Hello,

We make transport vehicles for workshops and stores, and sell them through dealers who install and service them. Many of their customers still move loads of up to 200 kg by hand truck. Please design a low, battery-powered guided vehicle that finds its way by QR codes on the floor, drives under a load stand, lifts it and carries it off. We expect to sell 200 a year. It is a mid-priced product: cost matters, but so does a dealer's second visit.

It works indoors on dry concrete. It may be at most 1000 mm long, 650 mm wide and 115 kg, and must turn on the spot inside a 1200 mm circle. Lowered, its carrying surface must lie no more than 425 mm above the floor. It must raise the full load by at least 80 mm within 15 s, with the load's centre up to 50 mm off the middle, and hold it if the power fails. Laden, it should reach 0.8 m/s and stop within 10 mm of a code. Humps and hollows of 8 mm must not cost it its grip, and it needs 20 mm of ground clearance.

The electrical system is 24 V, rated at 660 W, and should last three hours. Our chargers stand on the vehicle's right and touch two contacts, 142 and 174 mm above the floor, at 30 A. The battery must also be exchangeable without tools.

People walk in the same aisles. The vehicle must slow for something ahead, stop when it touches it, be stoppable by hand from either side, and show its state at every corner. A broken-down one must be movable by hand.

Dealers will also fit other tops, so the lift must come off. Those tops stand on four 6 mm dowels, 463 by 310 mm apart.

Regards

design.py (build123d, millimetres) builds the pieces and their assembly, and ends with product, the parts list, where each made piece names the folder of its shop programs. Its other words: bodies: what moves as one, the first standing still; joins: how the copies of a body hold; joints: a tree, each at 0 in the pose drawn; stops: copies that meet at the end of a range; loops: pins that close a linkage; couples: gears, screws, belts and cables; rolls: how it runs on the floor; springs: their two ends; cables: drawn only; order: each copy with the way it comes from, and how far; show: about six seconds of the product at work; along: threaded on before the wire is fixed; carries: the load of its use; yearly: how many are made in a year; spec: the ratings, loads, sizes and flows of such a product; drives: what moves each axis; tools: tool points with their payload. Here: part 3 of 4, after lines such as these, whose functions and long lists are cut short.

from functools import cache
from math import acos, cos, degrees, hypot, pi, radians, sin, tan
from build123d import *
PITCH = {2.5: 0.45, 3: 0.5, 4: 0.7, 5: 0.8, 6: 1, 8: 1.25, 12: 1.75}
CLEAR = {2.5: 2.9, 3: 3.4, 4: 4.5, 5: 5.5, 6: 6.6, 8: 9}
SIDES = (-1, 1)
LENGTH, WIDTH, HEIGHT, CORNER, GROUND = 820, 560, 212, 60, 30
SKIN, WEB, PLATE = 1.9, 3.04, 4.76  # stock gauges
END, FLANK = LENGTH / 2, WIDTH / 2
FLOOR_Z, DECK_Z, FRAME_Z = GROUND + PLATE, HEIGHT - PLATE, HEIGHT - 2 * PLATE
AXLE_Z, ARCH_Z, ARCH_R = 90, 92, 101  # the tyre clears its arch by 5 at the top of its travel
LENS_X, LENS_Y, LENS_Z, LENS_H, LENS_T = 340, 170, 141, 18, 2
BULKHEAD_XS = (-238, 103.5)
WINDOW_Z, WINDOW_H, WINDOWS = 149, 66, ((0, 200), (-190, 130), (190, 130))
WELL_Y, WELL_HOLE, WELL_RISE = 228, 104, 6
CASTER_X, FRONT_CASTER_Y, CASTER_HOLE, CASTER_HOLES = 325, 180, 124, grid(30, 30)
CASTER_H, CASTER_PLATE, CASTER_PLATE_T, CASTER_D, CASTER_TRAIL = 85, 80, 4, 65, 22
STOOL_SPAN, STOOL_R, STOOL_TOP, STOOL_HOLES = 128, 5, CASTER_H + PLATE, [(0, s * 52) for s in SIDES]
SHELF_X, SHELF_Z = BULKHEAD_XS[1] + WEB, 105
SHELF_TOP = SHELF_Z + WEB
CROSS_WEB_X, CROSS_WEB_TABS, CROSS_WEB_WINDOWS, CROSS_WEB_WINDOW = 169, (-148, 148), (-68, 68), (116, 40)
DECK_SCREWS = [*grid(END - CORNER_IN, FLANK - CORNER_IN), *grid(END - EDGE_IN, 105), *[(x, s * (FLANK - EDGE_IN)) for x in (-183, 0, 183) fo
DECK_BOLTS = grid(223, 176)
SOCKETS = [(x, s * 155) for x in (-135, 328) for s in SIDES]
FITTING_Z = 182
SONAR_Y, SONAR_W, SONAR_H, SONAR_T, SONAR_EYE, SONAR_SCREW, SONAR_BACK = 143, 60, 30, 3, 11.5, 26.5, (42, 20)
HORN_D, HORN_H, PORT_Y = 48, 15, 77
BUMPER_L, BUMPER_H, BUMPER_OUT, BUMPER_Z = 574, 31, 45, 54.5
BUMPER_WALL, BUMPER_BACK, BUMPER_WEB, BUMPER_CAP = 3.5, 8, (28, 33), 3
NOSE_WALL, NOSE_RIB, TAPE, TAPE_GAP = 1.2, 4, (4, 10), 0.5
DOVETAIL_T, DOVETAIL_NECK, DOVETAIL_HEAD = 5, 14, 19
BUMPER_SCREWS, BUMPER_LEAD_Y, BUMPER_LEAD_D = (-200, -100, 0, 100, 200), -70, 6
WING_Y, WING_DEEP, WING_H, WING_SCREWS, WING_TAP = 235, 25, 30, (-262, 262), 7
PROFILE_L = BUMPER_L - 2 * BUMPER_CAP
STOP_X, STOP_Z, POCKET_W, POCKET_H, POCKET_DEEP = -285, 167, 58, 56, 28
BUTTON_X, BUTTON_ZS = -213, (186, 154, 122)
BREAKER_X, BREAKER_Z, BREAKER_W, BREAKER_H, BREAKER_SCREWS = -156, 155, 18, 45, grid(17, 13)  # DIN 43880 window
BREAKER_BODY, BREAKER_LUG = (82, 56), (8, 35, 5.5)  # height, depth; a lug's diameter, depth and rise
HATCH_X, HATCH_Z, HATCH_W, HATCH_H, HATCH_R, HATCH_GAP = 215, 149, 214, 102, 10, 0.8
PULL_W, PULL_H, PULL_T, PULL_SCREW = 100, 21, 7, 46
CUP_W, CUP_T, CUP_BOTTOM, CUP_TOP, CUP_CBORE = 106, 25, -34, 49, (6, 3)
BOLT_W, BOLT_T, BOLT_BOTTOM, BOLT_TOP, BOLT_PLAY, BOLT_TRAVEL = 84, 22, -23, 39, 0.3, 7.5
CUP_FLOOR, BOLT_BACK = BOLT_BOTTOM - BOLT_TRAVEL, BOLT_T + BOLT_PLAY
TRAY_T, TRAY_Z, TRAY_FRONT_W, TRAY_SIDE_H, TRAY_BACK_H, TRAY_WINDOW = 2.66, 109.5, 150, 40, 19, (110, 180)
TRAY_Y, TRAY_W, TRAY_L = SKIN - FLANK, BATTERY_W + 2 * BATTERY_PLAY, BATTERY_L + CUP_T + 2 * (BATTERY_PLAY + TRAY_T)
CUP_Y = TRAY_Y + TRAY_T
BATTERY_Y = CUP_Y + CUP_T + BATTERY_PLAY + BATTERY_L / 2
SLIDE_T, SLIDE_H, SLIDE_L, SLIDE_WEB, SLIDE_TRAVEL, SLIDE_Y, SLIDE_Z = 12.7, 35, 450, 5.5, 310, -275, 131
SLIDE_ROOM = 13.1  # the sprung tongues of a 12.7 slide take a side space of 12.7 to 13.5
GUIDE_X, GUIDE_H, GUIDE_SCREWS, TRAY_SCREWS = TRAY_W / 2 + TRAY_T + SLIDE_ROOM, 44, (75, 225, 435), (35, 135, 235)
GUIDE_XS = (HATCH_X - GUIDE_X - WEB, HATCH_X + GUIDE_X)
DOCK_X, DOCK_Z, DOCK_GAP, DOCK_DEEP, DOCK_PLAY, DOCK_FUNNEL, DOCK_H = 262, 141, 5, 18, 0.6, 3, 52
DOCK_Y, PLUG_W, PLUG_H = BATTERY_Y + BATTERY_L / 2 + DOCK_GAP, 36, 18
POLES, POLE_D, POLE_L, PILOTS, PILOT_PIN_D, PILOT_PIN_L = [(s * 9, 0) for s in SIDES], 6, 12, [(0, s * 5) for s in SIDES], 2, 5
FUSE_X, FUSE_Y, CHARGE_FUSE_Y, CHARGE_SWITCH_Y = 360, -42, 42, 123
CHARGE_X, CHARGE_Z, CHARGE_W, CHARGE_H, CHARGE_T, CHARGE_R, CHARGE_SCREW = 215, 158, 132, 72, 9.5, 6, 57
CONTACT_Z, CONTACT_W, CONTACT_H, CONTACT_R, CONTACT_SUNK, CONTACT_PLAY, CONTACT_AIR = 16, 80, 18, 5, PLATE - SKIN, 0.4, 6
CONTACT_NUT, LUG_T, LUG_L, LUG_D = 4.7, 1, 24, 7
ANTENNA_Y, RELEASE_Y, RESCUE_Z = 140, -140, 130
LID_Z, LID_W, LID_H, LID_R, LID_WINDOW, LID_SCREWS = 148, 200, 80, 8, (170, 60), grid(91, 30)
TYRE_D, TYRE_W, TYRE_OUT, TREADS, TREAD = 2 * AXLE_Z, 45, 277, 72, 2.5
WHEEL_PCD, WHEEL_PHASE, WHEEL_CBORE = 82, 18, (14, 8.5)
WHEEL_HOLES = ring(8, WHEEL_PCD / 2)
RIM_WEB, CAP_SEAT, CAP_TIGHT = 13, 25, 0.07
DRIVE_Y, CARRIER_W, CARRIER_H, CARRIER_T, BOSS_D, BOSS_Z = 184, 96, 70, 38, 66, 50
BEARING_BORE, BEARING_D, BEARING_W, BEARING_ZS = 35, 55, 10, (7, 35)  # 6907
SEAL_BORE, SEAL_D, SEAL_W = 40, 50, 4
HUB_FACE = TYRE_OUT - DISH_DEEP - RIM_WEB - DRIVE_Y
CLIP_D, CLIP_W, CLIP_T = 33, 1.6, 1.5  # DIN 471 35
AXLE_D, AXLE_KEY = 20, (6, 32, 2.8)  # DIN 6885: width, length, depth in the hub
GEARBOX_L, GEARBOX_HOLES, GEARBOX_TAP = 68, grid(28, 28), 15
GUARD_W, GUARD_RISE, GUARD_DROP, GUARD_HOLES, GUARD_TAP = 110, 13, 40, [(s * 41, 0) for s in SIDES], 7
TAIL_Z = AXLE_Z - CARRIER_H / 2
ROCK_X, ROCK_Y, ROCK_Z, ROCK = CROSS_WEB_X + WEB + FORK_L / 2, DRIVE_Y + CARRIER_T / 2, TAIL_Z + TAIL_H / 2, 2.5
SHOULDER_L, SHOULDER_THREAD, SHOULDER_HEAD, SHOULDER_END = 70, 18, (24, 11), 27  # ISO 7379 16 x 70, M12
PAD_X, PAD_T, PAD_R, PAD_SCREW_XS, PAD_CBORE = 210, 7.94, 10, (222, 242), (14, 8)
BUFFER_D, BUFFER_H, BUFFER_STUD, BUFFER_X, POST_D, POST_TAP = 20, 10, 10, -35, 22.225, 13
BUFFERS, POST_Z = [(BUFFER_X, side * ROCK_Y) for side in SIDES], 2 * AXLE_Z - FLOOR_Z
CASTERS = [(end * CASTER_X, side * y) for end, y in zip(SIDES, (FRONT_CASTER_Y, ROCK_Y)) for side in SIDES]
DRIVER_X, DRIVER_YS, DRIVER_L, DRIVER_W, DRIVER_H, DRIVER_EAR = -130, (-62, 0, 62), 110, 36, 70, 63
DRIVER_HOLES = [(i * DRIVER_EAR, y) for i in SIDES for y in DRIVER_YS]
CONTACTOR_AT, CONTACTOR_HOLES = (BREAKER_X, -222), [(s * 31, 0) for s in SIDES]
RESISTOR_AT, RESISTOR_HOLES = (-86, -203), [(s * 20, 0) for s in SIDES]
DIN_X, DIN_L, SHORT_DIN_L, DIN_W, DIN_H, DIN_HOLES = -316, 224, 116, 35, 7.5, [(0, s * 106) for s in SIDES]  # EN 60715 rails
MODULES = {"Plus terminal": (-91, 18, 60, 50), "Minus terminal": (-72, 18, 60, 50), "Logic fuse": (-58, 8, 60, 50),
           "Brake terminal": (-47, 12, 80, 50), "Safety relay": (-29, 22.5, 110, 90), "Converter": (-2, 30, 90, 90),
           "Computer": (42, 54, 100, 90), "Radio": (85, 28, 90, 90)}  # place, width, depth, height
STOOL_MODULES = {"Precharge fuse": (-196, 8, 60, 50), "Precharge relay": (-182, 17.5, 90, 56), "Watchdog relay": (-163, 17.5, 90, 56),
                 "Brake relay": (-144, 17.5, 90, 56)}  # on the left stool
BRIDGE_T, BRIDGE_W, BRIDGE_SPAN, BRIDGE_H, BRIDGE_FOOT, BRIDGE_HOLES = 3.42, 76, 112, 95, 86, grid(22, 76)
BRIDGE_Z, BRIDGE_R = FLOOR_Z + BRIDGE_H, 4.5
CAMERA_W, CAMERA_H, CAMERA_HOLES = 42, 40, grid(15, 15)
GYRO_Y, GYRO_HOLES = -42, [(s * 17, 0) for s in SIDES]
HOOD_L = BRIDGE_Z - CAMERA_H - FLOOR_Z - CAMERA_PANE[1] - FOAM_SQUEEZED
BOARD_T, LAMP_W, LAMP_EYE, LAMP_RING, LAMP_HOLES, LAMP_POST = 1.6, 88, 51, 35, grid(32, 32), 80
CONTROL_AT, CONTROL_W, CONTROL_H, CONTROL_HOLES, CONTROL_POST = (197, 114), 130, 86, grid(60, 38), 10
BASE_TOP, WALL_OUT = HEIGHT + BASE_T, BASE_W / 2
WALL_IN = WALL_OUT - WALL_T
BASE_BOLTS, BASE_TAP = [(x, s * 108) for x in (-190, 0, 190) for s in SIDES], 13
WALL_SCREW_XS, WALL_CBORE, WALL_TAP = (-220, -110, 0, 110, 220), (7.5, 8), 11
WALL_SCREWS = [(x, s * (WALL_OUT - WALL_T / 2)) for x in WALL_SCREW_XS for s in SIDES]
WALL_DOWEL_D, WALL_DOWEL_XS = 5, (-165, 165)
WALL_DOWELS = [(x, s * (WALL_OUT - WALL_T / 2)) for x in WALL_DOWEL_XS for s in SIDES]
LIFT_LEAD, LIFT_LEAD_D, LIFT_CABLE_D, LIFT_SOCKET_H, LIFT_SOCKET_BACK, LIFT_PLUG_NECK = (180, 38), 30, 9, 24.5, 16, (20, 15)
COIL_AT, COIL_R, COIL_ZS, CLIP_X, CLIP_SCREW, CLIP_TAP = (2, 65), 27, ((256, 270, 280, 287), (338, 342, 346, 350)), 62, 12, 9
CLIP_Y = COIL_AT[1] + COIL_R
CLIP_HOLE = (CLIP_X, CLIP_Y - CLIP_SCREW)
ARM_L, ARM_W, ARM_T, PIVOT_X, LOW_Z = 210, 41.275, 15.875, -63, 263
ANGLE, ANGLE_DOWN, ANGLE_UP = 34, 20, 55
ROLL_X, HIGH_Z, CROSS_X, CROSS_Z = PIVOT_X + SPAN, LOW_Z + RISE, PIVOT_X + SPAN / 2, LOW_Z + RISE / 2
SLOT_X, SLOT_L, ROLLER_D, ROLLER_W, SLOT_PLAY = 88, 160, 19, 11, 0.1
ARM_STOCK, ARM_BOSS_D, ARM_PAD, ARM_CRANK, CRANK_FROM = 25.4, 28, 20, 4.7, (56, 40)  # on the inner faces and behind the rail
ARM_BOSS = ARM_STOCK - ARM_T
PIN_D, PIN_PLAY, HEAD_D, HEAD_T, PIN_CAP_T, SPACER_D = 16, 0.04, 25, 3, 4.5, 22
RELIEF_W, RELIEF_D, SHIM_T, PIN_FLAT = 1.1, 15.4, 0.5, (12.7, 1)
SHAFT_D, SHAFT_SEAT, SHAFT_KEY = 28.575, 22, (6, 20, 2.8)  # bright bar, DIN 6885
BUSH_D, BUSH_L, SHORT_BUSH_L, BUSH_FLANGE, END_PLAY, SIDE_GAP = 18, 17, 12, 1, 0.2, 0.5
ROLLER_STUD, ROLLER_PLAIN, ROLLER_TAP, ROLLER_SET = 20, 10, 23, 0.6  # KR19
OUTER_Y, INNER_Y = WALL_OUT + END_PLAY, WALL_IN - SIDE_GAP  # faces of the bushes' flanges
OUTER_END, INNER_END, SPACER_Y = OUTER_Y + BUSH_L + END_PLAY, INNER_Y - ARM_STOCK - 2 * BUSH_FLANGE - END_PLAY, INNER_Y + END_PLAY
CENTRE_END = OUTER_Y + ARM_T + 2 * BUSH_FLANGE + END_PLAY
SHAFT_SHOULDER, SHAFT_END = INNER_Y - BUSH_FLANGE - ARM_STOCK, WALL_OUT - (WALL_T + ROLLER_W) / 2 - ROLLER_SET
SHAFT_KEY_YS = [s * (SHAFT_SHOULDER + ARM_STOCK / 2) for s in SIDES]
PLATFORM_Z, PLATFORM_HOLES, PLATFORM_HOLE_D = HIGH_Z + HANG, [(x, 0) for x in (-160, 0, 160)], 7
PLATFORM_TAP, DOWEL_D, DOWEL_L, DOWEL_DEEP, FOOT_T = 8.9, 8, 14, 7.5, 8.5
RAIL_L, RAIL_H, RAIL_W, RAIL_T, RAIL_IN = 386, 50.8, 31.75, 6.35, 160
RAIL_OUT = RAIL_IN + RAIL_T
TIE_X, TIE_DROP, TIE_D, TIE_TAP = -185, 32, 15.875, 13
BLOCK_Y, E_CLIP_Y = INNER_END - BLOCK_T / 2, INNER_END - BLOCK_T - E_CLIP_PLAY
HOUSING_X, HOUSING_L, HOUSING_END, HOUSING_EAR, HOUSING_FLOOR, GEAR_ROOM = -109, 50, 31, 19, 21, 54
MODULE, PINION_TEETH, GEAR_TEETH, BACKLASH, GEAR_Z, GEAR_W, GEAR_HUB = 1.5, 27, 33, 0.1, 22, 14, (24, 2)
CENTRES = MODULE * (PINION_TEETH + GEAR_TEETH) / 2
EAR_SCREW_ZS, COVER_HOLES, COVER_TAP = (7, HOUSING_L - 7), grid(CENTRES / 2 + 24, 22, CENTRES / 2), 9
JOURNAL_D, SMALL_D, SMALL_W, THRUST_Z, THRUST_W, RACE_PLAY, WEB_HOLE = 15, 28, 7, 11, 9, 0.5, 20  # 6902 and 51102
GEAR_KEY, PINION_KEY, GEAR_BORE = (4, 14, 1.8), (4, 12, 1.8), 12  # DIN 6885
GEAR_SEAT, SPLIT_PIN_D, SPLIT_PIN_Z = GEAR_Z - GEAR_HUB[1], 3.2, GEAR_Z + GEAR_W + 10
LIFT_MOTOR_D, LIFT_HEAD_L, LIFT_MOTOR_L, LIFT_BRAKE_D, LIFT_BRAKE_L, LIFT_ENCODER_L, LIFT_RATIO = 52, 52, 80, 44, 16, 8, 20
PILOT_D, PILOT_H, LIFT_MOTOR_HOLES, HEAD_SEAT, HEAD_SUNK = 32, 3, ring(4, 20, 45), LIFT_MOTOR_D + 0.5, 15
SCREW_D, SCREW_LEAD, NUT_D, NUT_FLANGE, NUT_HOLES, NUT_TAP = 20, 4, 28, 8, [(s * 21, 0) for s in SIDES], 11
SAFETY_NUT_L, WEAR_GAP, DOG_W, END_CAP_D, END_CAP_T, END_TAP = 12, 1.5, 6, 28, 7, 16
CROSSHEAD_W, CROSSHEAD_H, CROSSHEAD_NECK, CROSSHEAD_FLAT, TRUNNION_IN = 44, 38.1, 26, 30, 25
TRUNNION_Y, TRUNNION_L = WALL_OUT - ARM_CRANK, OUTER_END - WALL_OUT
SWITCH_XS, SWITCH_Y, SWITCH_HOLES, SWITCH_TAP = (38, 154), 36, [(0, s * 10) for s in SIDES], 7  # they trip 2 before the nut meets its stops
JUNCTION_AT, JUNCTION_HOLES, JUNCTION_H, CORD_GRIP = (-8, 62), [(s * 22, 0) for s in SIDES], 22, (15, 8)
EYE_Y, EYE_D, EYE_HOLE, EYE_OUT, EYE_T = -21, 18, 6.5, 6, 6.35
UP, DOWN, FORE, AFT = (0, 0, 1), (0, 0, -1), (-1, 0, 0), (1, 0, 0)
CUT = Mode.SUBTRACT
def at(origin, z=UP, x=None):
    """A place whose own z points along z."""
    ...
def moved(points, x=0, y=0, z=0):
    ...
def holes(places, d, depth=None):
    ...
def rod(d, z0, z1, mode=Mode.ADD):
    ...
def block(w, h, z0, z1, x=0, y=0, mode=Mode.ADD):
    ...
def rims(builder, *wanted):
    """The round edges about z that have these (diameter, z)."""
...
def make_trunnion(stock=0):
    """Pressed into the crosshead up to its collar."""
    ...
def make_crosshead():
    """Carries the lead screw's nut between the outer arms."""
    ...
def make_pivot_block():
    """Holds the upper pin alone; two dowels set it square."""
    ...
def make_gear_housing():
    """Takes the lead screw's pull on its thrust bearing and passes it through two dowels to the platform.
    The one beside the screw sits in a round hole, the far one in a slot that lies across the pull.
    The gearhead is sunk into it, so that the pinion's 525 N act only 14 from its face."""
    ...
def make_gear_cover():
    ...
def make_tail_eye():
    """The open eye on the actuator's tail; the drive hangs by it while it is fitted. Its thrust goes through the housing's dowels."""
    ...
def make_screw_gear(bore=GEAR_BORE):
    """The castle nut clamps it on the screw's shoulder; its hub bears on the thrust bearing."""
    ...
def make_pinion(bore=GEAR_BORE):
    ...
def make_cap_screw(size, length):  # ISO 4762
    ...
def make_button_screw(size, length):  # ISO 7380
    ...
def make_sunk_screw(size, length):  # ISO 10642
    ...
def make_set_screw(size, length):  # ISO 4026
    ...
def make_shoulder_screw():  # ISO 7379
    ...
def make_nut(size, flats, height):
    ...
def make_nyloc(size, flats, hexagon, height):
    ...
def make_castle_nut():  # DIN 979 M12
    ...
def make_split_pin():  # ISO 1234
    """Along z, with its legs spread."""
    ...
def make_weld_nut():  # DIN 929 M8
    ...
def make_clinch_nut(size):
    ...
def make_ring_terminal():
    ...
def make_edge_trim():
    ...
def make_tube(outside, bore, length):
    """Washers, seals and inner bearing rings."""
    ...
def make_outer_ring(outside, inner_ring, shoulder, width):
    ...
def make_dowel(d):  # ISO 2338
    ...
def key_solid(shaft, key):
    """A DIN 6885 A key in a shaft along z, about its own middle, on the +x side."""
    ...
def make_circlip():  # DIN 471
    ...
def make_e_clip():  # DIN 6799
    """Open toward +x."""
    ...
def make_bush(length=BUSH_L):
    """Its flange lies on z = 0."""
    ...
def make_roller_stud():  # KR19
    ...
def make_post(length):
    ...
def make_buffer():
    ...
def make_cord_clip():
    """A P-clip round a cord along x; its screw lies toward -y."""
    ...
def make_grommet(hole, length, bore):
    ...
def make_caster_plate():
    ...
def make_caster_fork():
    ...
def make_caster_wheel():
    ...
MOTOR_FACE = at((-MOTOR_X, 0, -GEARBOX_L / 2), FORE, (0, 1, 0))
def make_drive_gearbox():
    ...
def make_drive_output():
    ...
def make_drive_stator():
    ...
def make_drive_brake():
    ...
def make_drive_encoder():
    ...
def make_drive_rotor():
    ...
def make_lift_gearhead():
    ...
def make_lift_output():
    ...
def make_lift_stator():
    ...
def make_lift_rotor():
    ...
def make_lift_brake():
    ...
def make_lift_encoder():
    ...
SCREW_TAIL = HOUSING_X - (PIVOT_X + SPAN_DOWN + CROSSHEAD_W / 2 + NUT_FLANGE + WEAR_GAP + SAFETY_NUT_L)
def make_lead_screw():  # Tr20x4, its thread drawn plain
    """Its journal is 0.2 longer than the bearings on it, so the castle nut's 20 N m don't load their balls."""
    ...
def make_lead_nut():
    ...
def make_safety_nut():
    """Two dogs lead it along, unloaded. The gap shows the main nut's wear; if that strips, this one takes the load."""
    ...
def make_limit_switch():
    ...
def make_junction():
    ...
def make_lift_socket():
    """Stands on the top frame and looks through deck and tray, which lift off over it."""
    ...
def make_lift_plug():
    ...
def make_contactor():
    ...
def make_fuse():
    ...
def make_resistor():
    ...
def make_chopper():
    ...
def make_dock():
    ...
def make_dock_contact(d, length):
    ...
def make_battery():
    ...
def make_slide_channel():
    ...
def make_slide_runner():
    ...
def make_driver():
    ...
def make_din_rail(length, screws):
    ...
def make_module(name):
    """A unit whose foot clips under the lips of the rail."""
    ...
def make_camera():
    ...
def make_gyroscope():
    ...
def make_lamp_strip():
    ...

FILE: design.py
def make_tape_switch():
    with BuildPart() as p:
        block(*TAPE, -PROFILE_L / 2 + 4, PROFILE_L / 2 - 4, BUMPER_WEB[1] + TAPE[0] / 2)
    return p.part


@cache
def make_sonar():
    with BuildPart() as p:
        with BuildSketch():
            RectangleRounded(SONAR_W, SONAR_H, 2)
        extrude(amount=SONAR_T)
        with BuildSketch():
            RectangleRounded(*SONAR_BACK, 2)
        extrude(amount=-14)
        holes([(side * SONAR_EYE, 0, SONAR_T) for side in SIDES], 17, 10)
        holes([(side * SONAR_SCREW, 0) for side in SIDES], CLEAR[2.5])
    return p.part


@cache
def make_transducer():
    with BuildPart() as p:
        rod(17, -10, 1)
        rod(12, -2, 1, CUT)
    return p.part


def panel_part(thread, back, bezel, height, edge):
    """A round fitting: its bezel lies on the panel at z = 0, its threaded body goes through."""
    with BuildPart() as p:
        rod(bezel, 0, height)
        fillet(rims(p, (bezel, height)), edge)
        rod(thread, -back, 0)
    return p.part


def make_horn():
    with BuildPart() as p:
        add(panel_part(22, 20, HORN_D, HORN_H, 3))
        rod(30, HORN_H - 0.5, HORN_H, CUT)
    return p.part


def make_port(thread, pins):
    with BuildPart() as p:
        add(panel_part(thread, 14, thread + 3, 6, 0.8))
        rod(thread - 3, -4, 6, CUT)
        with PolarLocations(3.5, pins, 180 / pins):
            rod(1.6, -4, 3)
    return p.part


def make_antenna():
    return panel_part(16, 14, 40, 12, 6)


@cache
def make_button():
    with BuildPart() as p:
        add(panel_part(19, 30, 25, 2.5, 1.2))
        rod(21, 1, 2.5, CUT)
        rod(15, 0, 2.5)
    return p.part


def make_release_switch():
    with BuildPart() as p:
        add(panel_part(19, 30, 25, 2.5, 1.2))
        block(5, 18, 2.5, 11)
    return p.part

@cache
def make_stop_body():
    return panel_part(22, 36, 29, POCKET_DEEP - 10, 1)


@cache
def make_stop_head():
    with BuildPart() as p:
        with BuildSketch(Plane.XZ):
            with BuildLine():
                Polyline((0, 13), (0, 0), (18, 0), (20, 2), (20, 8))
                RadiusArc((20, 8), (0, 13), -42.5)
            make_face()
        revolve(axis=Axis.Z)
    return p.part


BREAKER_HUMP = at((0, -12, SKIN + 1), AFT)


def make_breaker():
    """A right-angle lug in the terminal at each end turns its lead inward, under the deck."""
    (high, deep), (lug, lug_deep, rise) = BREAKER_BODY, BREAKER_LUG
    with BuildPart() as p:
        block(BREAKER_W, high, -deep, 0)
        block(BREAKER_W, BREAKER_H, 0, SKIN + 1.5)
        with Locations(BREAKER_HUMP):
            rod(16, -BREAKER_W / 2, BREAKER_W / 2)
        block(44, 36, -6, 0)
        block(lug - 2, high + 2 * rise, -lug_deep - 2, -lug_deep + 2)
        with Locations(*[(0, side * (high / 2 + rise)) for side in SIDES]):
            rod(lug, -deep, -lug_deep + 3)
        with Locations(BREAKER_HUMP):
            rod(16, -4, 4, CUT)
            rod(3, -7, 7, CUT)
        holes(BREAKER_SCREWS, 2.5, 6)
    return p.part


def make_breaker_toggle():
    with BuildPart() as p:
        rod(16, -4, 4)
        rod(3, -7, 7)
        block(4, 4, -4, 4, -3, 7)
    return p.part


# ---------------------------------------------------------------- Places


def drive(side, z=0):
    """On a wheel's axis, z outward from the gearbox's face."""
    return at((0, side * (DRIVE_Y + z), AXLE_Z), (0, side, 0))


def wheel(side, z=0):
    return drive(side, z) * Rot(0, 0, WHEEL_PHASE)


def across(x, y, z, way):
    """On an axis along y."""
    return at((x, y, z), (0, way, 0))


def actuator(z=0, x=0, y=0):
    """On the lead screw's axis, z forward from the gear housing's rear face, x toward the motor."""
    return at((HOUSING_X, 0, HIGH_Z), FORE) * Pos(x, y, z)


def corner(end, side):
    return at((end * (END - CORNER), side * (FLANK - CORNER), LENS_Z), (0, 0, end * side), (end, 0, 0))


def slide(side):
    """On a guide's inner face, x toward the drawer."""
    return at((HATCH_X + side * GUIDE_X, SLIDE_Y, SLIDE_Z), (0, 0, -side), (-side, 0, 0))


def at_rear(y):
    """On the shelf, crosswise, behind the fuse lid."""
    return at((FUSE_X, y, SHELF_TOP), UP, (0, 1, 0))


def on_rail(name):
    if name in MODULES:
        return DIN_X, MODULES[name][0], FLOOR_Z
    return -CASTER_X, STOOL_MODULES[name][0], STOOL_TOP


def on_points(points, x=0, y=0, z=0, way=UP):
    return [at(p, way) for p in moved(points, x, y, z)]


RIM_Z = TYRE_OUT - TYRE_W - DRIVE_Y
STOP_Y = FLANK - SKIN - POCKET_DEEP
BUMPER = at((-END, 0, BUMPER_Z), (0, 1, 0), FORE)
BREAKER = on_flank(-1, BREAKER_X, BREAKER_Z, FLANK - SKIN)
CROSSHEAD = at((ROLL_X, 0, HIGH_Z), AFT)
PINION, GEARHEAD = actuator(0, CENTRES), actuator(HEAD_SUNK, CENTRES)
CUP, DOCK_BOTTOM = on_flank(-1, HATCH_X, HATCH_Z, -CUP_Y), across(DOCK_X, DOCK_Y + DOCK_DEEP, DOCK_Z, -1)
SPRING_AT = (HATCH_X, CUP_Y + BOLT_BACK - BOLT_T / 2)
OUTER_WAY, INNER_WAY = ((way * cos(radians(ANGLE)), 0, sin(radians(ANGLE))) for way in (1, -1))
OUTER_ARMS = [at((CROSS_X, s * (OUTER_Y + BUSH_FLANGE), CROSS_Z), (0, -s, 0), OUTER_WAY) for s in SIDES]
INNER_ARMS = [at((CROSS_X, s * (INNER_Y - BUSH_FLANGE), CROSS_Z), (0, -s, 0), INNER_WAY) for s in SIDES]
BUSHES = [arm * at((x, 0, z)) for arm in OUTER_ARMS for x, z in ((-ARM_L / 2, 0), (ARM_L / 2, ARM_CRANK))]
SHORT_BUSHES = [*[arm * at((0, 0, z), way) for arm in OUTER_ARMS for z, way in ((ARM_BOSS, UP), (-ARM_T, DOWN))],
                *[arm * at((x, 0, z), way) for arm in INNER_ARMS for z, way in ((ARM_STOCK, UP), (0, DOWN)) for x in (0, ARM_L / 2)]]
ROLLER_SHAFT = at((ROLL_X, 0, LOW_Z), (0, 1, 0), INNER_WAY)
ROLLERS = [across(ROLL_X, s * y, z, s) for y, z in ((SHAFT_END, LOW_Z), (TRUNNION_Y + TRUNNION_L, HIGH_Z)) for s in SIDES]
PIN_CAPS = [*[across(x, s * y, z, -s) for x, y, z in ((PIVOT_X, WALL_IN, LOW_Z), (CROSS_X, INNER_END, CROSS_Z)) for s in SIDES],
            actuator(GEAR_Z + GEAR_W, CENTRES)]
END_CAP = actuator(SCREW_TAIL) * Rot(180, 0, 0)
CHARGE_BACK, CONTACT_ZS = FLANK - SKIN - CHARGE_T, [CHARGE_Z + s * CONTACT_Z for s in SIDES]
LUG_Y = CHARGE_BACK - CONTACT_NUT

if __name__ == "__main__":
    assembly = Compound(children=[
        Location((0, 0, GROUND)) * make_floor_plate(),  # Floor plate-1
        Location((0, 0, 0)) * make_front_skin(),  # Front skin-1
        Location((0, 0, 0)) * make_rear_skin(),  # Rear skin-1
        Location((0, 0, FRAME_Z)) * make_top_frame(),  # Top frame-1
        *[at((x, 0, FLOOR_Z), AFT) * make_bulkhead() for x in BULKHEAD_XS],  # Bulkhead
        at((CROSS_WEB_X, 0, FLOOR_Z), AFT) * make_cross_web(),  # Cross web-1
        Location((0, 0, SHELF_Z)) * make_shelf(),  # Shelf-1
        *[at((x, SLIDE_Y, SHELF_TOP), AFT) * make_drawer_guide() for x in GUIDE_XS],  # Drawer guide
        *[p * make_caster_stool() for p in on_points(CASTERS[:2], z=CASTER_H)],  # Caster stool
        *[on_flank(s, x, FLOOR_Z, s * y + STOOL_SPAN / 2) * make_stool_cheek() for x, y in CASTERS[:2] for s in SIDES],  # Stool cheek
        *[on_flank(s, 0, ARCH_Z, WELL_Y) * make_arch_liner() for s in SIDES],  # Arch liner
        *[on_flank(s, 0, AXLE_Z, WELL_Y - SKIN) * make_well_wall() for s in SIDES],  # Well wall
        *[on_flank(s, STOP_X, STOP_Z, STOP_Y) * make_stop_pocket() for s in SIDES],  # Stop pocket
        *[p * make_weld_nut() for p in on_points(DECK_BOLTS, z=FRAME_Z, way=DOWN)],  # Weld nut
        *[at((x + WEB / 2, 0, WINDOW_Z + s * WINDOW_H / 2), (0, 0, s)) * make_edge_trim() for x in BULKHEAD_XS for s in SIDES],  # Edge trim
        Location((0, 0, DECK_Z)) * make_deck(),  # Deck-1
        *[p * make_sunk_screw(4, 10) for p in on_points(DECK_SCREWS, z=HEIGHT)],  # Deck screw
        *[p * make_button_screw(8, 16) for p in on_points(DECK_BOLTS, z=HEIGHT)],  # Deck bolt
        Location((*SOCKETS[0], HEIGHT)) * make_module_socket(),  # Module socket-1
        Location((*SOCKETS[2], HEIGHT)) * make_slot_socket(),  # Slot socket-1
        *[p * make_wide_socket() for p in on_points(SOCKETS[1::2], z=HEIGHT)],  # Wide socket
        *[corner(e, s) * make_corner_lens() for e in SIDES for s in SIDES],  # Corner lens
        *[corner(e, s) * make_diffuser() for e in SIDES for s in SIDES],  # Diffuser
        *[corner(e, s) * make_lamp_strip() for e in SIDES for s in SIDES],  # Lamp strip
        *[at((-END, 0, BUMPER_Z), (0, 0, s), AFT) * make_bumper_wing() for s in SIDES],  # Bumper wing
        BUMPER * make_bumper_rail(),  # Bumper rail-1
        *[on_end(-1, y, BUMPER_Z, END + DOVETAIL_T) * make_sunk_screw(3, 10) for y in BUMPER_SCREWS + WING_SCREWS],  # Bumper screw
        *[at((SKIN - END, y, BUMPER_Z), AFT) * make_clinch_nut(3) for y in BUMPER_SCREWS],  # Bumper nut
        at((SKIN - END, BUMPER_LEAD_Y, BUMPER_Z), AFT) * make_grommet(BUMPER_LEAD_D, SKIN + DOVETAIL_T, 4.2),  # Bumper grommet-1
        BUMPER * make_bumper_profile(),  # Bumper profile-1
        BUMPER * make_tape_switch(),  # Tape switch-1
        *[at((-END, s * PROFILE_L / 2, BUMPER_Z), (0, s, 0), FORE) * make_bumper_cap() for s in SIDES],  # Bumper cap
        *[on_end(-1, s * SONAR_Y, FITTING_Z) * make_sonar() for s in SIDES],  # Sonar
        *[on_end(-1, s * SONAR_Y + k * SONAR_EYE, FITTING_Z, END + SONAR_T) * make_transducer() for s in SIDES for k in SIDES],  # Transducer
        *[on_end(-1, y, FITTING_Z, END + SONAR_T) * make_button_screw(2.5, 8) for y in sonar_screws()],  # Sonar screw
        *[at((SKIN - END, y, FITTING_Z), AFT) * make_clinch_nut(2.5) for y in sonar_screws()],  # Sonar nut
        on_end(-1, 0, FITTING_Z) * make_horn(),  # Horn-1
        on_end(-1, PORT_Y, FITTING_Z) * make_port(16, 4),  # Service port-1
        on_end(1, ANTENNA_Y, FITTING_Z) * make_antenna(),  # Antenna-1
        on_end(1, RELEASE_Y, RESCUE_Z) * make_port(19, 2),  # Rescue socket-1
        *[on_end(e, y, FITTING_Z, END - SKIN - 4) * make_nut(16, 19, 4) for e, y in ((-1, PORT_Y), (1, ANTENNA_Y))],  # Panel nut 16
        *[on_flank(s, STOP_X, STOP_Z, STOP_Y) * make_stop_body() for s in SIDES],  # Stop button
        *[on_flank(s, STOP_X, STOP_Z, STOP_Y + POCKET_DEEP - 10) * make_stop_head() for s in SIDES],  # Stop mushroom
        *[on_flank(s, STOP_X, STOP_Z, STOP_Y - SKIN - 4) * make_nut(22, 27, 4) for s in SIDES],  # Panel nut 22
        on_end(-1, 0, FITTING_Z, END - SKIN - 4) * make_nut(22, 27, 4),  # Panel nut 22-3
        *[on_flank(-1, BUTTON_X, z) * make_button() for z in BUTTON_ZS],  # Button
        on_flank(-1, BUTTON_X, BUTTON_ZS[0], FLANK + 1) * make_tube(21, 15, 1.5),  # Start ring-1
        on_flank(-1, BUTTON_X, BUTTON_ZS[1], FLANK + 1) * make_tube(21, 15, 1.5),  # Halt ring-1
        on_flank(-1, BUTTON_X, BUTTON_ZS[2], FLANK + 1) * make_tube(21, 15, 1.5),  # Reset ring-1
        *[on_flank(-1, BUTTON_X, z, FLANK - SKIN - 4) * make_nut(19, 22, 4) for z in BUTTON_ZS],  # Panel nut 19
        on_end(1, RELEASE_Y, FITTING_Z) * make_release_switch(),  # Brake release-1
        on_end(1, RELEASE_Y, FITTING_Z, END - SKIN - 4) * make_nut(19, 22, 4),  # Panel nut 19-4
        on_end(1, RELEASE_Y, RESCUE_Z, END - SKIN - 4) * make_nut(19, 22, 4),  # Panel nut 19-5
        on_end(1, 0, LID_Z) * make_fuse_lid(),  # Fuse lid-1
        *[on_end(1, y, LID_Z + z, END + SKIN) * make_button_screw(3, 8) for y, z in LID_SCREWS],  # Lid screw
        *[at((END - SKIN, y, LID_Z + z), FORE) * make_clinch_nut(3) for y, z in LID_SCREWS],  # Lid nut
        BREAKER * make_breaker(),  # Breaker-1
        BREAKER * BREAKER_HUMP * make_breaker_toggle(),  # Breaker toggle-1
        *[BREAKER * p * make_button_screw(2.5, 6) for p in on_points(BREAKER_SCREWS, z=SKIN)],  # Breaker screw
        on_flank(1, CHARGE_X, CHARGE_Z, CHARGE_BACK) * make_charge_block(),  # Charge block-1
        *[on_flank(1, CHARGE_X + s * CHARGE_SCREW, CHARGE_Z) * make_button_screw(4, 18) for s in SIDES],  # Charge block screw
        *[across(CHARGE_X + s * CHARGE_SCREW, CHARGE_BACK, CHARGE_Z, -1) * make_nyloc(4, 7, 3.2, 5) for s in SIDES],  # Charge block nut
        *[on_flank(1, CHARGE_X, z, FLANK - PLATE) * make_charge_contact() for z in CONTACT_ZS],  # Charge contact
        *[on_flank(1, CHARGE_X, z) * make_sunk_screw(5, 25) for z in CONTACT_ZS],  # Contact screw
        *[on_flank(1, CHARGE_X, z, y) * make_nut(5, 8, CONTACT_NUT) for y in (LUG_Y, LUG_Y - LUG_T - CONTACT_NUT) for z in CONTACT_ZS],  # Contact nut
        *[at((CHARGE_X, LUG_Y, z), (0, -1, 0), DOWN) * make_ring_terminal() for z in CONTACT_ZS],  # Ring terminal
        *[p * make_caster_plate() for p in on_points(CASTERS, z=CASTER_H)],  # Caster plate
        *[p * make_caster_fork() for p in on_points(CASTERS, z=CASTER_H)],  # Caster fork
        *[across(x + CASTER_TRAIL, y, CASTER_D / 2, s) * make_caster_wheel() for x, y in CASTERS for s in SIDES],  # Caster wheel
        *[p * make_button_screw(6, 10) for x, y in CASTERS for p in on_points(CASTER_HOLES, x, y, CASTER_H - CASTER_PLATE_T, DOWN)],  # Caster screw
        drive(-1) * make_left_carrier(),  # Left carrier-1
        drive(1) * make_right_carrier(),  # Right carrier-1
        *[across(ROCK_X, s * ROCK_Y + k * CARRIER_T / 2, ROCK_Z, k) * make_bush() for s in SIDES for k in SIDES],  # Rocker bush
        *[on_flank(s, 0, AXLE_Z, DRIVE_Y + CARRIER_T) * make_wheel_guard() for s in SIDES],  # Wheel guard
        *[drive(s) * p * make_button_screw(4, 8) for s in SIDES for p in on_points(GUARD_HOLES, z=CARRIER_T + WEB)],  # Guard screw
        *[drive(s, z) * make_outer_ring(BEARING_D, 41, 49, BEARING_W) for s in SIDES for z in BEARING_ZS],  # Wheel bearing outer
        *[drive(s, z) * make_tube(41, BEARING_BORE, BEARING_W) for s in SIDES for z in BEARING_ZS],  # Wheel bearing inner
        *[drive(s, BEARING_ZS[0] + BEARING_W) * make_bearing_spacer() for s in SIDES],  # Bearing spacer
        *[drive(s, BEARING_ZS[0] + BEARING_W) * make_hub_spacer() for s in SIDES],  # Hub spacer
        *[drive(s, BOSS_Z - SEAL_W) * make_tube(SEAL_D, SEAL_BORE, SEAL_W) for s in SIDES],  # Lip seal
        *[wheel(s) * make_hub() for s in SIDES],  # Hub
        *[drive(s, BEARING_ZS[0] - CLIP_T) * make_circlip() for s in SIDES],  # Circlip
        *[drive(s) * make_drive_gearbox() for s in SIDES],  # Drive gearbox
        *[wheel(s) * make_drive_output() for s in SIDES],  # Drive output
        *[wheel(s, AXLE_KEY[1] / 2 + 6) * key_solid(AXLE_D, AXLE_KEY) for s in SIDES],  # Axle key
        *[drive(s) * MOTOR_FACE * make_drive_stator() for s in SIDES],  # Drive stator
        *[drive(s) * MOTOR_FACE * make_drive_rotor() for s in SIDES],  # Drive rotor
        *[drive(s) * MOTOR_FACE * make_drive_brake() for s in SIDES],  # Drive brake
        *[drive(s) * MOTOR_FACE * make_drive_encoder() for s in SIDES],  # Drive encoder
        *[drive(s) * p * make_cap_screw(6, 80) for s in SIDES for p in on_points(GEARBOX_HOLES, z=-GEARBOX_L, way=DOWN)],  # Gearbox screw
        *[wheel(s, RIM_Z) * make_rim() for s in SIDES],  # Rim
        *[drive(s, RIM_Z) * make_tyre() for s in SIDES],  # Tyre
        *[drive(s, HUB_FACE + RIM_WEB) * make_hub_cap() for s in SIDES],  # Hub cap
        *[wheel(s) * p * make_cap_screw(8, 16) for s in SIDES for p in on_points(WHEEL_HOLES, z=HUB_FACE + RIM_WEB - WHEEL_CBORE[1])],  # Wheel screw
        *[at((ROCK_X, s * ROCK_Y, ROCK_Z), UP, (s, 0, 0)) * make_rocker_fork() for s in SIDES],  # Rocker fork
        *[p * make_button_screw(8, 16) for p in on_points(fork_screws(), z=GROUND, way=DOWN)],  # Fork screw
        *[across(ROCK_X, s * (ROCK_Y + SHOULDER_END - SHOULDER_L), ROCK_Z, -s) * make_shoulder_screw() for s in SIDES],  # Rocker pivot
        *[Location((0, s * ROCK_Y, CASTER_H)) * make_caster_pad() for s in SIDES],  # Caster pad
        *[p * make_cap_screw(8, 30) for p in on_points(pad_screws(), z=TAIL_Z + PAD_CBORE[1], way=DOWN)],  # Pad screw
        *[p * make_buffer() for p in on_points(BUFFERS, z=FLOOR_Z) + on_points(BUFFERS, z=POST_Z, way=DOWN)],  # Rocker buffer
        *[p * make_buffer_post() for p in on_points(BUFFERS, z=POST_Z)],  # Buffer post
        *[p * make_sunk_screw(5, 14) for p in on_points(BUFFERS, z=DECK_Z)],  # Buffer screw
        Location((DOCK_X, DOCK_Y, SHELF_TOP)) * make_dock(),  # Battery dock-1
        *[DOCK_BOTTOM * p * make_dock_contact(POLE_D, POLE_L) for p in on_points(POLES)],  # Dock contact
        *[DOCK_BOTTOM * p * make_dock_contact(PILOT_PIN_D, PILOT_PIN_L) for p in on_points(PILOTS)],  # Dock pilot
        at_rear(FUSE_Y) * make_fuse(),  # Fuse-1
        at_rear(CHARGE_FUSE_Y) * make_fuse(),  # Charge fuse-1
        at_rear(CHARGE_SWITCH_Y) * make_contactor(),  # Charge contactor-1
        *[Location((x, y, SHELF_TOP + 4)) * make_cap_screw(4, 8) for x, y, _ in shelf_taps()],  # Shelf screw
        *[slide(s) * make_slide_channel() for s in SIDES],  # Slide channel
        *[slide(s) * make_slide_runner() for s in SIDES],  # Slide runner
        *[slide(s) * at((-WEB, y, 0), FORE) * make_button_screw(4, 8) for s in SIDES for y in GUIDE_SCREWS],  # Guide screw
        *[slide(s) * at((SLIDE_ROOM + TRAY_T, y, 0), AFT) * make_sunk_screw(3, 8) for s in SIDES for y in TRAY_SCREWS],  # Tray screw
        Location((HATCH_X, TRAY_Y, TRAY_Z)) * make_drawer_tray(),  # Drawer tray-1
        on_flank(-1, HATCH_X, HATCH_Z, FLANK - SKIN) * make_hatch(),  # Hatch-1
        on_flank(-1, HATCH_X, HATCH_Z) * make_hatch_pull(),  # Hatch pull-1
        CUP * make_pull_cup(),  # Pull cup-1
        CUP * make_latch_bolt(),  # Latch bolt-1
        Location((*SPRING_AT, HATCH_Z + CUP_FLOOR)) * make_latch_spring(),  # Latch spring-1
        *[across(HATCH_X + s * PULL_SCREW, CUP_Y + CUP_T - CUP_CBORE[1], HATCH_Z, 1) * make_cap_screw(3, 30) for s in SIDES],  # Pull screw
        Location((HATCH_X, BATTERY_Y, TRAY_Z + TRAY_T)) * make_battery(),  # Battery-1
        Location((DRIVER_X, 0, FLOOR_Z)) * make_driver_plate(),  # Driver plate-1
        *[Location((DRIVER_X, y, FLOOR_Z + PLATE)) * make_driver() for y in DRIVER_YS],  # Servo driver
        *[p * make_cap_screw(4, 14) for p in on_points(DRIVER_HOLES, DRIVER_X, 0, FLOOR_Z + PLATE + 4)],  # Driver screw
        Location((*CONTACTOR_AT, FLOOR_Z)) * make_contactor(),  # Contactor-1
        *[p * make_cap_screw(4, 8) for p in on_points(CONTACTOR_HOLES, *CONTACTOR_AT, FLOOR_Z + 4)],  # Contactor screw
        Location((*RESISTOR_AT, FLOOR_Z)) * make_resistor(),  # Precharge resistor-1
        *[p * make_cap_screw(4, 8) for p in on_points(RESISTOR_HOLES, *RESISTOR_AT, FLOOR_Z + 4)],  # Resistor screw
        Location((DIN_X, 0, FLOOR_Z)) * make_din_rail(DIN_L, DIN_HOLES),  # DIN rail-1
        Location((*CASTERS[0], STOOL_TOP)) * make_din_rail(SHORT_DIN_L, STOOL_HOLES),  # Short DIN rail-1
        *[p * make_button_screw(4, 6) for p in on_points(DIN_HOLES, DIN_X, 0, FLOOR_Z + 1) + on_points(STOOL_HOLES, *CASTERS[0], STOOL_TOP + 1)],  # DIN rail screw
        Location(on_rail("Plus terminal")) * make_module("Plus terminal"),  # Plus terminal-1
        Location(on_rail("Minus terminal")) * make_module("Minus terminal"),  # Minus terminal-1
        Location(on_rail("Logic fuse")) * make_module("Logic fuse"),  # Logic fuse-1
        Location(on_rail("Brake terminal")) * make_module("Brake terminal"),  # Brake terminal-1
        Location(on_rail("Safety relay")) * make_module("Safety relay"),  # Safety relay-1
        Location(on_rail("Converter")) * make_module("Converter"),  # Converter-1
        Location(on_rail("Computer")) * make_module("Computer"),  # Computer-1
        Location(on_rail("Radio")) * make_module("Radio"),  # Radio-1
        Location(on_rail("Precharge fuse")) * make_module("Precharge fuse"),  # Precharge fuse-1
        Location(on_rail("Precharge relay")) * make_module("Precharge relay"),  # Precharge relay-1
        Location(on_rail("Watchdog relay")) * make_module("Watchdog relay"),  # Watchdog relay-1
        Location(on_rail("Brake relay")) * make_module("Brake relay"),  # Brake relay-1
        at((*CASTERS[1], STOOL_TOP), UP, (0, 1, 0)) * make_chopper(),  # Brake chopper-1
        *[p * make_cap_screw(4, 8) for p in on_points(STOOL_HOLES, *CASTERS[1], STOOL_TOP + 4)],  # Chopper screw
        Location((0, 0, FLOOR_Z)) * make_camera_pane(),  # Camera pane-1
        Location((0, 0, FLOOR_Z)) * make_camera_bridge(),  # Camera bridge-1
        *[p * make_button_screw(4, 8) for p in on_points(BRIDGE_HOLES, z=FLOOR_Z + BRIDGE_T)],  # Bridge screw
        at((0, 0, BRIDGE_Z), DOWN) * make_camera(),  # Camera-1
        *[p * make_button_screw(3, 8) for p in on_points(CAMERA_HOLES, z=BRIDGE_Z + BRIDGE_T)],  # Camera screw
        Location((0, GYRO_Y, BRIDGE_Z + BRIDGE_T)) * make_gyroscope(),  # Gyroscope-1
        *[p * make_button_screw(3, 6) for p in on_points(GYRO_HOLES, 0, GYRO_Y, BRIDGE_Z + BRIDGE_T + 3)],  # Gyroscope screw
        *[p * make_post(LAMP_POST) for p in on_points(LAMP_HOLES, z=BRIDGE_Z, way=DOWN)],  # Lamp post
        at((0, 0, BRIDGE_Z - CAMERA_H), DOWN) * make_lens_hood(),  # Lens hood-1
        at((0, 0, BRIDGE_Z - CAMERA_H - HOOD_L), DOWN) * make_hood_seal(),  # Hood seal-1
        at((0, 0, BRIDGE_Z - LAMP_POST), DOWN, (0, -1, 0)) * make_lamp_board(),  # Lamp board-1
        *[p * make_post(CONTROL_POST) for p in on_points(CONTROL_HOLES, *CONTROL_AT, SHELF_TOP)],  # Board post
        Location((*CONTROL_AT, SHELF_TOP + CONTROL_POST)) * make_control_board(),  # Control board-1
        *[p * make_button_screw(3, 6) for p in on_points(LAMP_HOLES, z=BRIDGE_Z - LAMP_POST - BOARD_T, way=DOWN)],  # Board screw
        *[p * make_button_screw(3, 6) for p in on_points(CONTROL_HOLES, *CONTROL_AT, SHELF_TOP + CONTROL_POST + BOARD_T)],  # Board screw
        Location((0, 0, HEIGHT)) * make_lift_base(),  # Lift base-1
        *[p * make_button_screw(8, 16) for p in on_points(BASE_BOLTS, z=DECK_Z, way=DOWN)],  # Base bolt
        Location((*LIFT_LEAD, DECK_Z)) * make_lift_socket(),  # Lift socket-1
        Location((*LIFT_LEAD, FRAME_Z - 4)) * make_nut(22, 27, 4),  # Panel nut 22-4
        Location((*LIFT_LEAD, DECK_Z + LIFT_SOCKET_H)) * make_lift_plug(),  # Lift plug-1

        Location((CLIP_X, CLIP_Y, BASE_TOP)) * make_cord_clip(),  # Cord clip-1
        Location((*CLIP_HOLE, BASE_TOP + 1.5)) * make_button_screw(4, 8),  # Clip screw-1
        *[across(0, y, BASE_TOP, -1) * make_tray_wall() for y in (-WALL_IN, WALL_OUT)],  # Tray wall
        *[p * make_cap_screw(4, 20) for p in on_points(WALL_SCREWS, z=HEIGHT + WALL_CBORE[1], way=DOWN)],  # Wall screw
        *[p * make_dowel(WALL_DOWEL_D) for p in on_points(WALL_DOWELS, z=BASE_TOP - DOWEL_L / 2)],  # Wall dowel
        *[p * make_arm() for p in OUTER_ARMS],  # Arm
        *[p * make_inner_arm() for p in INNER_ARMS],  # Inner arm
        *[p * make_bush() for p in BUSHES],  # Bush
        *[p * make_bush(SHORT_BUSH_L) for p in SHORT_BUSHES],  # Short bush
        *[across(PIVOT_X, s * OUTER_END, LOW_Z, -s) * make_lower_pin() for s in SIDES],  # Lower pin
        *[across(CROSS_X, s * CENTRE_END, CROSS_Z, -s) * make_centre_pin() for s in SIDES],  # Centre pin
        *[at((PIVOT_X, s * RAIL_OUT, HIGH_Z), (0, -s, 0), DOWN) * make_upper_pin() for s in SIDES],  # Upper pin
        *[at((PIVOT_X, s * E_CLIP_Y, HIGH_Z), (0, -s, 0), UP) * make_e_clip() for s in SIDES],  # Pin clip
        *[across(CROSS_X, s * SPACER_Y, CROSS_Z, s) * make_tube(SPACER_D, PIN_D, SHIM_T) for s in SIDES],  # Centre spacer
        *[across(PIVOT_X, s * SPACER_Y, HIGH_Z, s) * make_upper_spacer() for s in SIDES],  # Upper spacer
        *[p * make_pin_cap() for p in PIN_CAPS],  # Pin cap
        *[p * Pos(0, 0, PIN_CAP_T) * make_sunk_screw(5, 14) for p in PIN_CAPS],  # Cap screw
        ROLLER_SHAFT * make_roller_shaft(),  # Roller shaft-1
        *[ROLLER_SHAFT * Pos(0, 0, y) * key_solid(SHAFT_SEAT, SHAFT_KEY) for y in SHAFT_KEY_YS],  # Shaft key
        CROSSHEAD * make_crosshead(),  # Crosshead-1
        *[across(ROLL_X, s * TRUNNION_Y, HIGH_Z, s) * make_trunnion() for s in SIDES],  # Trunnion
        *[p * make_roller_stud() for p in ROLLERS],  # Roller stud
        *[p * Pos(0, 0, ROLLER_SET) * make_tube(ROLLER_D, 15.04, ROLLER_W) for p in ROLLERS],  # Roller ring
        Location((0, 0, PLATFORM_Z)) * make_platform(),  # Platform-1
        Location((0, -RAIL_OUT, PLATFORM_Z)) * make_left_rail(),  # Left rail-1
        Location((0, RAIL_OUT, PLATFORM_Z)) * make_right_rail(),  # Right rail-1
        *[p * make_sunk_screw(5, 14) for p in on_points(rail_screws(), z=PLATFORM_Z - RAIL_T, way=DOWN)],  # Rail screw
        across(TIE_X, 0, PLATFORM_Z - TIE_DROP, 1) * make_tie_rod(),  # Tie rod-1
        *[across(TIE_X, s * RAIL_OUT, PLATFORM_Z - TIE_DROP, s) * make_cap_screw(6, 16) for s in SIDES],  # Tie screw
        *[on_flank(s, PIVOT_X, HIGH_Z, BLOCK_Y) * make_pivot_block() for s in SIDES],  # Pivot block
        *[at((PIVOT_X, s * BLOCK_Y, HIGH_Z - (PIN_D - PIN_PLAY) / 2 + PIN_FLAT[1] - 10), DOWN) * make_set_screw(5, 10) for s in SIDES],  # Set screw
        *[p * make_cap_screw(5, 16) for p in on_points(foot_screws(), z=PLATFORM_Z - FOOT_T, way=DOWN)],  # Foot screw
        *[p * make_dowel(DOWEL_D) for p in on_points(dowels(), z=PLATFORM_Z - DOWEL_L / 2)],  # Dowel
        actuator() * make_gear_housing(),  # Gear housing-1
        actuator(HOUSING_L) * make_gear_cover(),  # Gear cover-1
        at((HOUSING_X - HOUSING_L - WEB - EYE_OUT, EYE_Y - EYE_T / 2, HIGH_Z), (0, 1, 0), DOWN) * make_tail_eye(),  # Tail eye-1
        *[actuator(HOUSING_L + WEB, x, y) * make_button_screw(4, 10) for x, y in COVER_HOLES],  # Cover screw
        actuator() * make_outer_ring(SMALL_D, 19.2, 24, SMALL_W),  # Screw bearing outer-1
        actuator() * make_tube(19.2, JOURNAL_D, SMALL_W),  # Screw bearing inner-1
        actuator(THRUST_Z) * make_tube(SMALL_D, JOURNAL_D + 1, THRUST_W - 3),  # Thrust race-1
        actuator(THRUST_Z + THRUST_W - 3) * make_tube(SMALL_D - 0.5, JOURNAL_D, 3),  # Thrust washer-1
        actuator() * make_lead_screw(),  # Lead screw-1
        END_CAP * make_end_cap(),  # End cap-1
        END_CAP * Pos(0, 0, END_CAP_T) * make_sunk_screw(8, 20),  # End screw-1
        actuator(GEAR_Z) * make_screw_gear(),  # Screw gear-1
        actuator((GEAR_SEAT + GEAR_Z + GEAR_W) / 2) * key_solid(GEAR_BORE, GEAR_KEY),  # Gear key-1
        actuator(GEAR_Z + GEAR_W) * make_castle_nut(),  # Lock nut-1
        actuator() * at((0, 0, SPLIT_PIN_Z), AFT) * make_split_pin(),  # Split pin-1
        CROSSHEAD * Pos(0, 0, CROSSHEAD_W / 2) * make_lead_nut(),  # Lead nut-1
        CROSSHEAD * Pos(0, 0, CROSSHEAD_W / 2 + NUT_FLANGE + WEAR_GAP) * make_safety_nut(),  # Safety nut-1
        *[CROSSHEAD * p * make_sunk_screw(5, 16) for p in on_points(NUT_HOLES, z=CROSSHEAD_W / 2 + NUT_FLANGE)],  # Nut screw
        GEARHEAD * make_lift_gearhead(),  # Lift gearhead-1
        GEARHEAD * make_lift_output(),  # Lift output-1
        GEARHEAD * Pos(0, 0, -LIFT_HEAD_L) * make_lift_stator(),  # Lift stator-1
        GEARHEAD * Pos(0, 0, -LIFT_HEAD_L) * make_lift_rotor(),  # Lift rotor-1
        GEARHEAD * Pos(0, 0, -LIFT_HEAD_L - LIFT_MOTOR_L) * make_lift_brake(),  # Lift brake-1
        GEARHEAD * Pos(0, 0, -LIFT_HEAD_L - LIFT_MOTOR_L - LIFT_BRAKE_L) * make_lift_encoder(),  # Lift encoder-1
        *[PINION * p * make_sunk_screw(5, 14) for p in on_points(LIFT_MOTOR_HOLES, z=HOUSING_FLOOR)],  # Lift motor screw
        PINION * Pos(0, 0, GEAR_Z) * make_pinion(),  # Pinion-1
        PINION * Pos(0, 0, GEAR_Z + GEAR_W / 2) * key_solid(GEAR_BORE, PINION_KEY),  # Pinion key-1
        *[at((x, SWITCH_Y, PLATFORM_Z), DOWN) * make_limit_switch() for x in SWITCH_XS],  # Limit switch
        at((*JUNCTION_AT, PLATFORM_Z), DOWN) * make_junction(),  # Lift junction-1
        *[p * make_cap_screw(3, 10) for p in on_points(switch_screws(), z=PLATFORM_Z - 4.5, way=DOWN)],  # Switch screw
    ])


# ---------------------------------------------------------------- Product

ORANGE, STEEL, ALU, SHEET_ALU, C45, ACETAL = "#d26e2c paint", "mild steel S235", "aluminium 6061-T6", "aluminium 5052-H32", "steel C45", "acetal (POM)"
ZINC, BLACK, BRIGHT = "zinc steel", "blackened steel", "aluminium"
MADE = {
    **dict.fromkeys(("Floor plate", "Front skin", "Rear skin", "Top frame", "Bulkhead", "Shelf", "Caster stool", "Stool cheek", "Drawer guide", "Arch liner",
                     "Well wall", "Stop pocket", "Hatch", "Fuse lid", "Cross web", "Bumper wing"), (STEEL, ORANGE)),
    **dict.fromkeys(("Drawer tray", "Gear cover", "Tail eye", "Bearing spacer", "Hub spacer"), (STEEL, ZINC)),
    **dict.fromkeys(("Tray wall", "Left rail", "Right rail"), ("structural steel S690", ZINC)),
    "Caster pad": ("structural steel S355", ZINC),
    **dict.fromkeys(("Hub", "Lower pin", "Centre pin", "Upper pin", "Pin cap", "End cap", "Roller shaft", "Trunnion", "Crosshead", "Module socket", "Slot socket",
                     "Wide socket"), (C45, ZINC)),
    **dict.fromkeys(("Left carrier", "Right carrier", "Rocker fork", "Rim", "Hub cap", "Hatch pull", "Lift base", "Arm", "Platform", "Tie rod",
                     "Pivot block", "Gear housing", "Inner arm", "Upper spacer", "Pull cup", "Buffer post"), (ALU, BRIGHT)),
    **dict.fromkeys(("Screw gear", "Pinion"), ("case-hardening steel 16MnCr5", "steel")),
    **dict.fromkeys(("Camera bridge", "Driver plate", "Wheel guard"), (SHEET_ALU, BRIGHT)),
    **dict.fromkeys(("Bumper profile", "Bumper cap"), ("rubber EPDM", "black rubber")),
    **dict.fromkeys(("Control board", "Lamp board"), ("FR4", "green plastic")),
    "Deck": (SHEET_ALU, "#26272a paint"), "Corner lens": ("acrylic", "#3a3234 plastic"), "Bumper rail": ("aluminium 6063-T6", BRIGHT),
    "Diffuser": ("acrylic", "white plastic"), "Charge contact": ("copper", "copper"), "Tyre": ("rubber NR", "black rubber"),
    "Charge block": (ACETAL, "black plastic"), "Latch bolt": ("PA12", "white plastic"), "Latch spring": ("spring steel", BLACK),
    "Camera pane": ("acrylic", "clear"), "Lens hood": ("PA12", "black plastic"), "Hood seal": ("foam", "black rubber"),
}
# Screws in the drives, the lift and the castors go in with medium threadlocker.
STANDARD = {
    "Deck screw": "ISO10642 M4x10", "Deck bolt": "ISO7380 M8x16", "Bumper screw": "ISO10642 M3x10", "Bumper nut": "CLINCH M3",
    "Sonar screw": "ISO7380 M2.5x8", "Sonar nut": "CLINCH M2.5", "Breaker screw": "ISO7380 M2.5x6", "Charge block screw": "ISO7380 M4x18",
    "Charge block nut": "ISO10511 M4", "Contact screw": "ISO10642 M5x25", "Contact nut": "ISO4032 M5", "Caster screw": "ISO7380 M6x10",
    "Gearbox screw": "ISO4762 M6x80", "Wheel screw": "ISO4762 M8x16", "Fork screw": "ISO7380 M8x16", "Pad screw": "ISO4762 M8x30",
    "Buffer screw": "ISO10642 M5x14", "Guard screw": "ISO7380 M4x8", "Lid screw": "ISO7380 M3x8", "Lid nut": "CLINCH M3",
    "Resistor screw": "ISO4762 M4x8", "Clip screw": "ISO7380 M4x8", "Wall dowel": "ISO2338 5x14", "Chopper screw": "ISO4762 M4x8", "Pin clip": "DIN6799 12",
    "Guide screw": "ISO7380 M4x8", "Shelf screw": "ISO4762 M4x8", "Pull screw": "ISO4762 M3x30", "Tray screw": "ISO10642 M3x8",
    "Driver screw": "ISO4762 M4x14", "Contactor screw": "ISO4762 M4x8", "DIN rail screw": "ISO7380 M4x6", "Bridge screw": "ISO7380 M4x8",
    "Camera screw": "ISO7380 M3x8", "Gyroscope screw": "ISO7380 M3x6", "Board screw": "ISO7380 M3x6", "Base bolt": "ISO7380 M8x16",
    "Wall screw": "ISO4762 M4x20", "Cap screw": "ISO10642 M5x14", "End screw": "ISO10642 M8x20", "Rail screw": "ISO10642 M5x14",
    "Tie screw": "ISO4762 M6x16", "Foot screw": "ISO4762 M5x16", "Dowel": "ISO2338 8x14", "Cover screw": "ISO7380 M4x10",
    "Nut screw": "ISO10642 M5x16", "Lift motor screw": "ISO10642 M5x14", "Switch screw": "ISO4762 M3x10", "Set screw": "ISO4026 M5x10",
    "Screw bearing outer": "BEARING 6902", "Screw bearing inner": "BEARING 6902",
}
UNPLATED = {**dict.fromkeys(("Deck screw", "Wheel screw", "Sonar screw", "Breaker screw"), {"finish": BLACK}),
            **dict.fromkeys(("Dowel", "Wall dowel", "Screw bearing outer", "Screw bearing inner"), {"finish": "steel"}),
            **dict.fromkeys(("Contact screw", "Contact nut"), {"finish": "brass", "material": "brass C360"})}


def thread(male, d, z0, z1, points=((0, 0),), pitch=None):
    return [{"male": male, "d": d, "pitch": pitch or PITCH[d], "from": [x, y, z0], "to": [x, y, z1]} for x, y in points]


def tapped_across(d, x0, x1, y):
    return {"male": False, "d": d, "pitch": PITCH[d], "from": [x0, y, 0], "to": [x1, y, 0]}


def bought(name, finish, grams, threads=None, material=None):
    return {"bought": name, "finish": finish, "grams": grams, **({"threads": threads} if threads else {}), **({"material": material} if material else {})}


GEARMOTOR = "servo gearmotor 24 V 200 W 3000 rpm with spring brake, 2500-line encoder and right-angle planetary gearbox 30:1"
LIFT_MOTOR = "brushless servo motor 52 mm 24 V 200 W 2500 rpm with spring brake, encoder and planetary gearbox 20:1 for 630 N radial"
LEAD_SCREW = "trapezoidal lead screw Tr20x4 with machined ends, bronze flange nut and safety nut"
CASTER, ROLLER, SONAR = "twin-wheel swivel castor 65 mm, 150 kg", "cam follower KR19-X with a cylindrical ring", "ultrasonic ranging module 5 V"
DOCK = "blind-mate socket 75 A with two floating poles and two short pilot pins"
SLIDE = "two-member ball slide 12.7 x 35 x 450 with end stops, travel 310, 25 kg"
BUSH = "flanged plain bush 16 x 18 x {}, PTFE-lined bronze"
WHEEL_BEARING, THRUST = "ball bearing 6907-2RS 35 x 55 x 10", "thrust ball bearing 51102 15 x 28 x 9"
STOP, BUTTON = "emergency stop button 22 mm, 2 NC, 24 V 3 A", "ring-lit push button 19 mm, 24 V"
MAIN_SWITCH = "DC circuit breaker, 1 pole, 40 A, with panel clips and insulated angle lugs"
UNITS = {
    "Lamp strip": bought("LED strip 24 V 1 W in a clear sleeve 12 x 3", "white plastic", 6, material="PVC"),
    "Tape switch": bought("safety tape switch 24 V, 560 mm, with 8k2 end resistor", "yellow plastic", 29, material="PVC"),
    "Sonar": bought(SONAR, "#3f8a32 plastic", 14),
    "Transducer": bought(SONAR, BRIGHT, 2),
    "Horn": bought("panel sounder 24 V 2 W, M22", "stainless steel", 70, thread(True, 22, 0, -20, pitch=1.5)),
    "Service port": bought("panel socket GX16, 4 pins", "chrome", 12, thread(True, 16, 0, -14, pitch=1)),
    "Rescue socket": bought("panel socket GX20, 2 pins, keyed, 24 V 10 A", "chrome", 18, thread(True, 19, 0, -14, pitch=1)),
    "Brake release": bought("rotary switch 19 mm, two changeover contacts, 24 V 3 A", "stainless steel", 26, thread(True, 19, 0, -16, pitch=1)),
    "Antenna": bought("Wi-Fi puck antenna, M16", "black plastic", 30, thread(True, 16, 0, -14, pitch=1)),
    "Panel nut 16": bought("panel nut M16x1", "chrome", 4, thread(False, 16, 0, 4, pitch=1)),
    "Panel nut 19": bought("panel nut M19x1", "chrome", 4, thread(False, 19, 0, 4, pitch=1)),
    "Panel nut 22": bought("panel nut M22x1.5", "chrome", 7, thread(False, 22, 0, 4, pitch=1.5)),
    "Weld nut": bought("hexagon weld nut DIN 929 M8", ORANGE, 6, thread(False, 8, -0.9, 6.5), STEEL),
    "Lock nut": bought("castle nut DIN 979 M12x1.25", ZINC, 16, thread(False, 12, 0, 13, pitch=1.25)),
    "Split pin": {**bought("split pin ISO 1234 3.2 x 22", ZINC, 1.5, material=STEEL), "set": True},
    "Ring terminal": bought("insulated ring terminal M5, 6 mm2", "copper", 2, material="copper"),
    "Edge trim": bought("push-on edge trim for 3 mm sheet", "black rubber", 7, material="rubber"),
    "Stop button": bought(STOP, "black plastic", 40, thread(True, 22, 0, -20, pitch=1.5)),
    "Stop mushroom": bought(STOP, "#c8182a plastic", 10),
    "Button": bought(BUTTON, "stainless steel", 22, thread(True, 19, 0, -16, pitch=1)),
    "Start ring": bought(BUTTON, "#3f9a4a plastic", 1),
    "Halt ring": bought(BUTTON, "#b43444 plastic", 1),
    "Reset ring": bought(BUTTON, "#dcd250 plastic", 1),
    "Breaker": bought(MAIN_SWITCH, "white plastic", 120, thread(False, 2.5, 0, -6, BREAKER_SCREWS)),
    "Breaker toggle": bought(MAIN_SWITCH, "dark grey plastic", 3),
    "Caster plate": bought(CASTER, ZINC, 240),
    "Caster fork": bought(CASTER, ZINC, 220),
    "Caster wheel": bought(CASTER, "grey plastic", 70),
    "Rocker pivot": bought("shoulder screw ISO 7379 16 x 70, M12, hardened and ground", BLACK, 160, thread(True, 12, -SHOULDER_L, -SHOULDER_L - SHOULDER_THREAD)),
    "Rocker buffer": bought("rubber buffer 20 x 10 with an M6 stud on its steel foot", "black rubber", 12, thread(True, 6, 0, -BUFFER_STUD)),
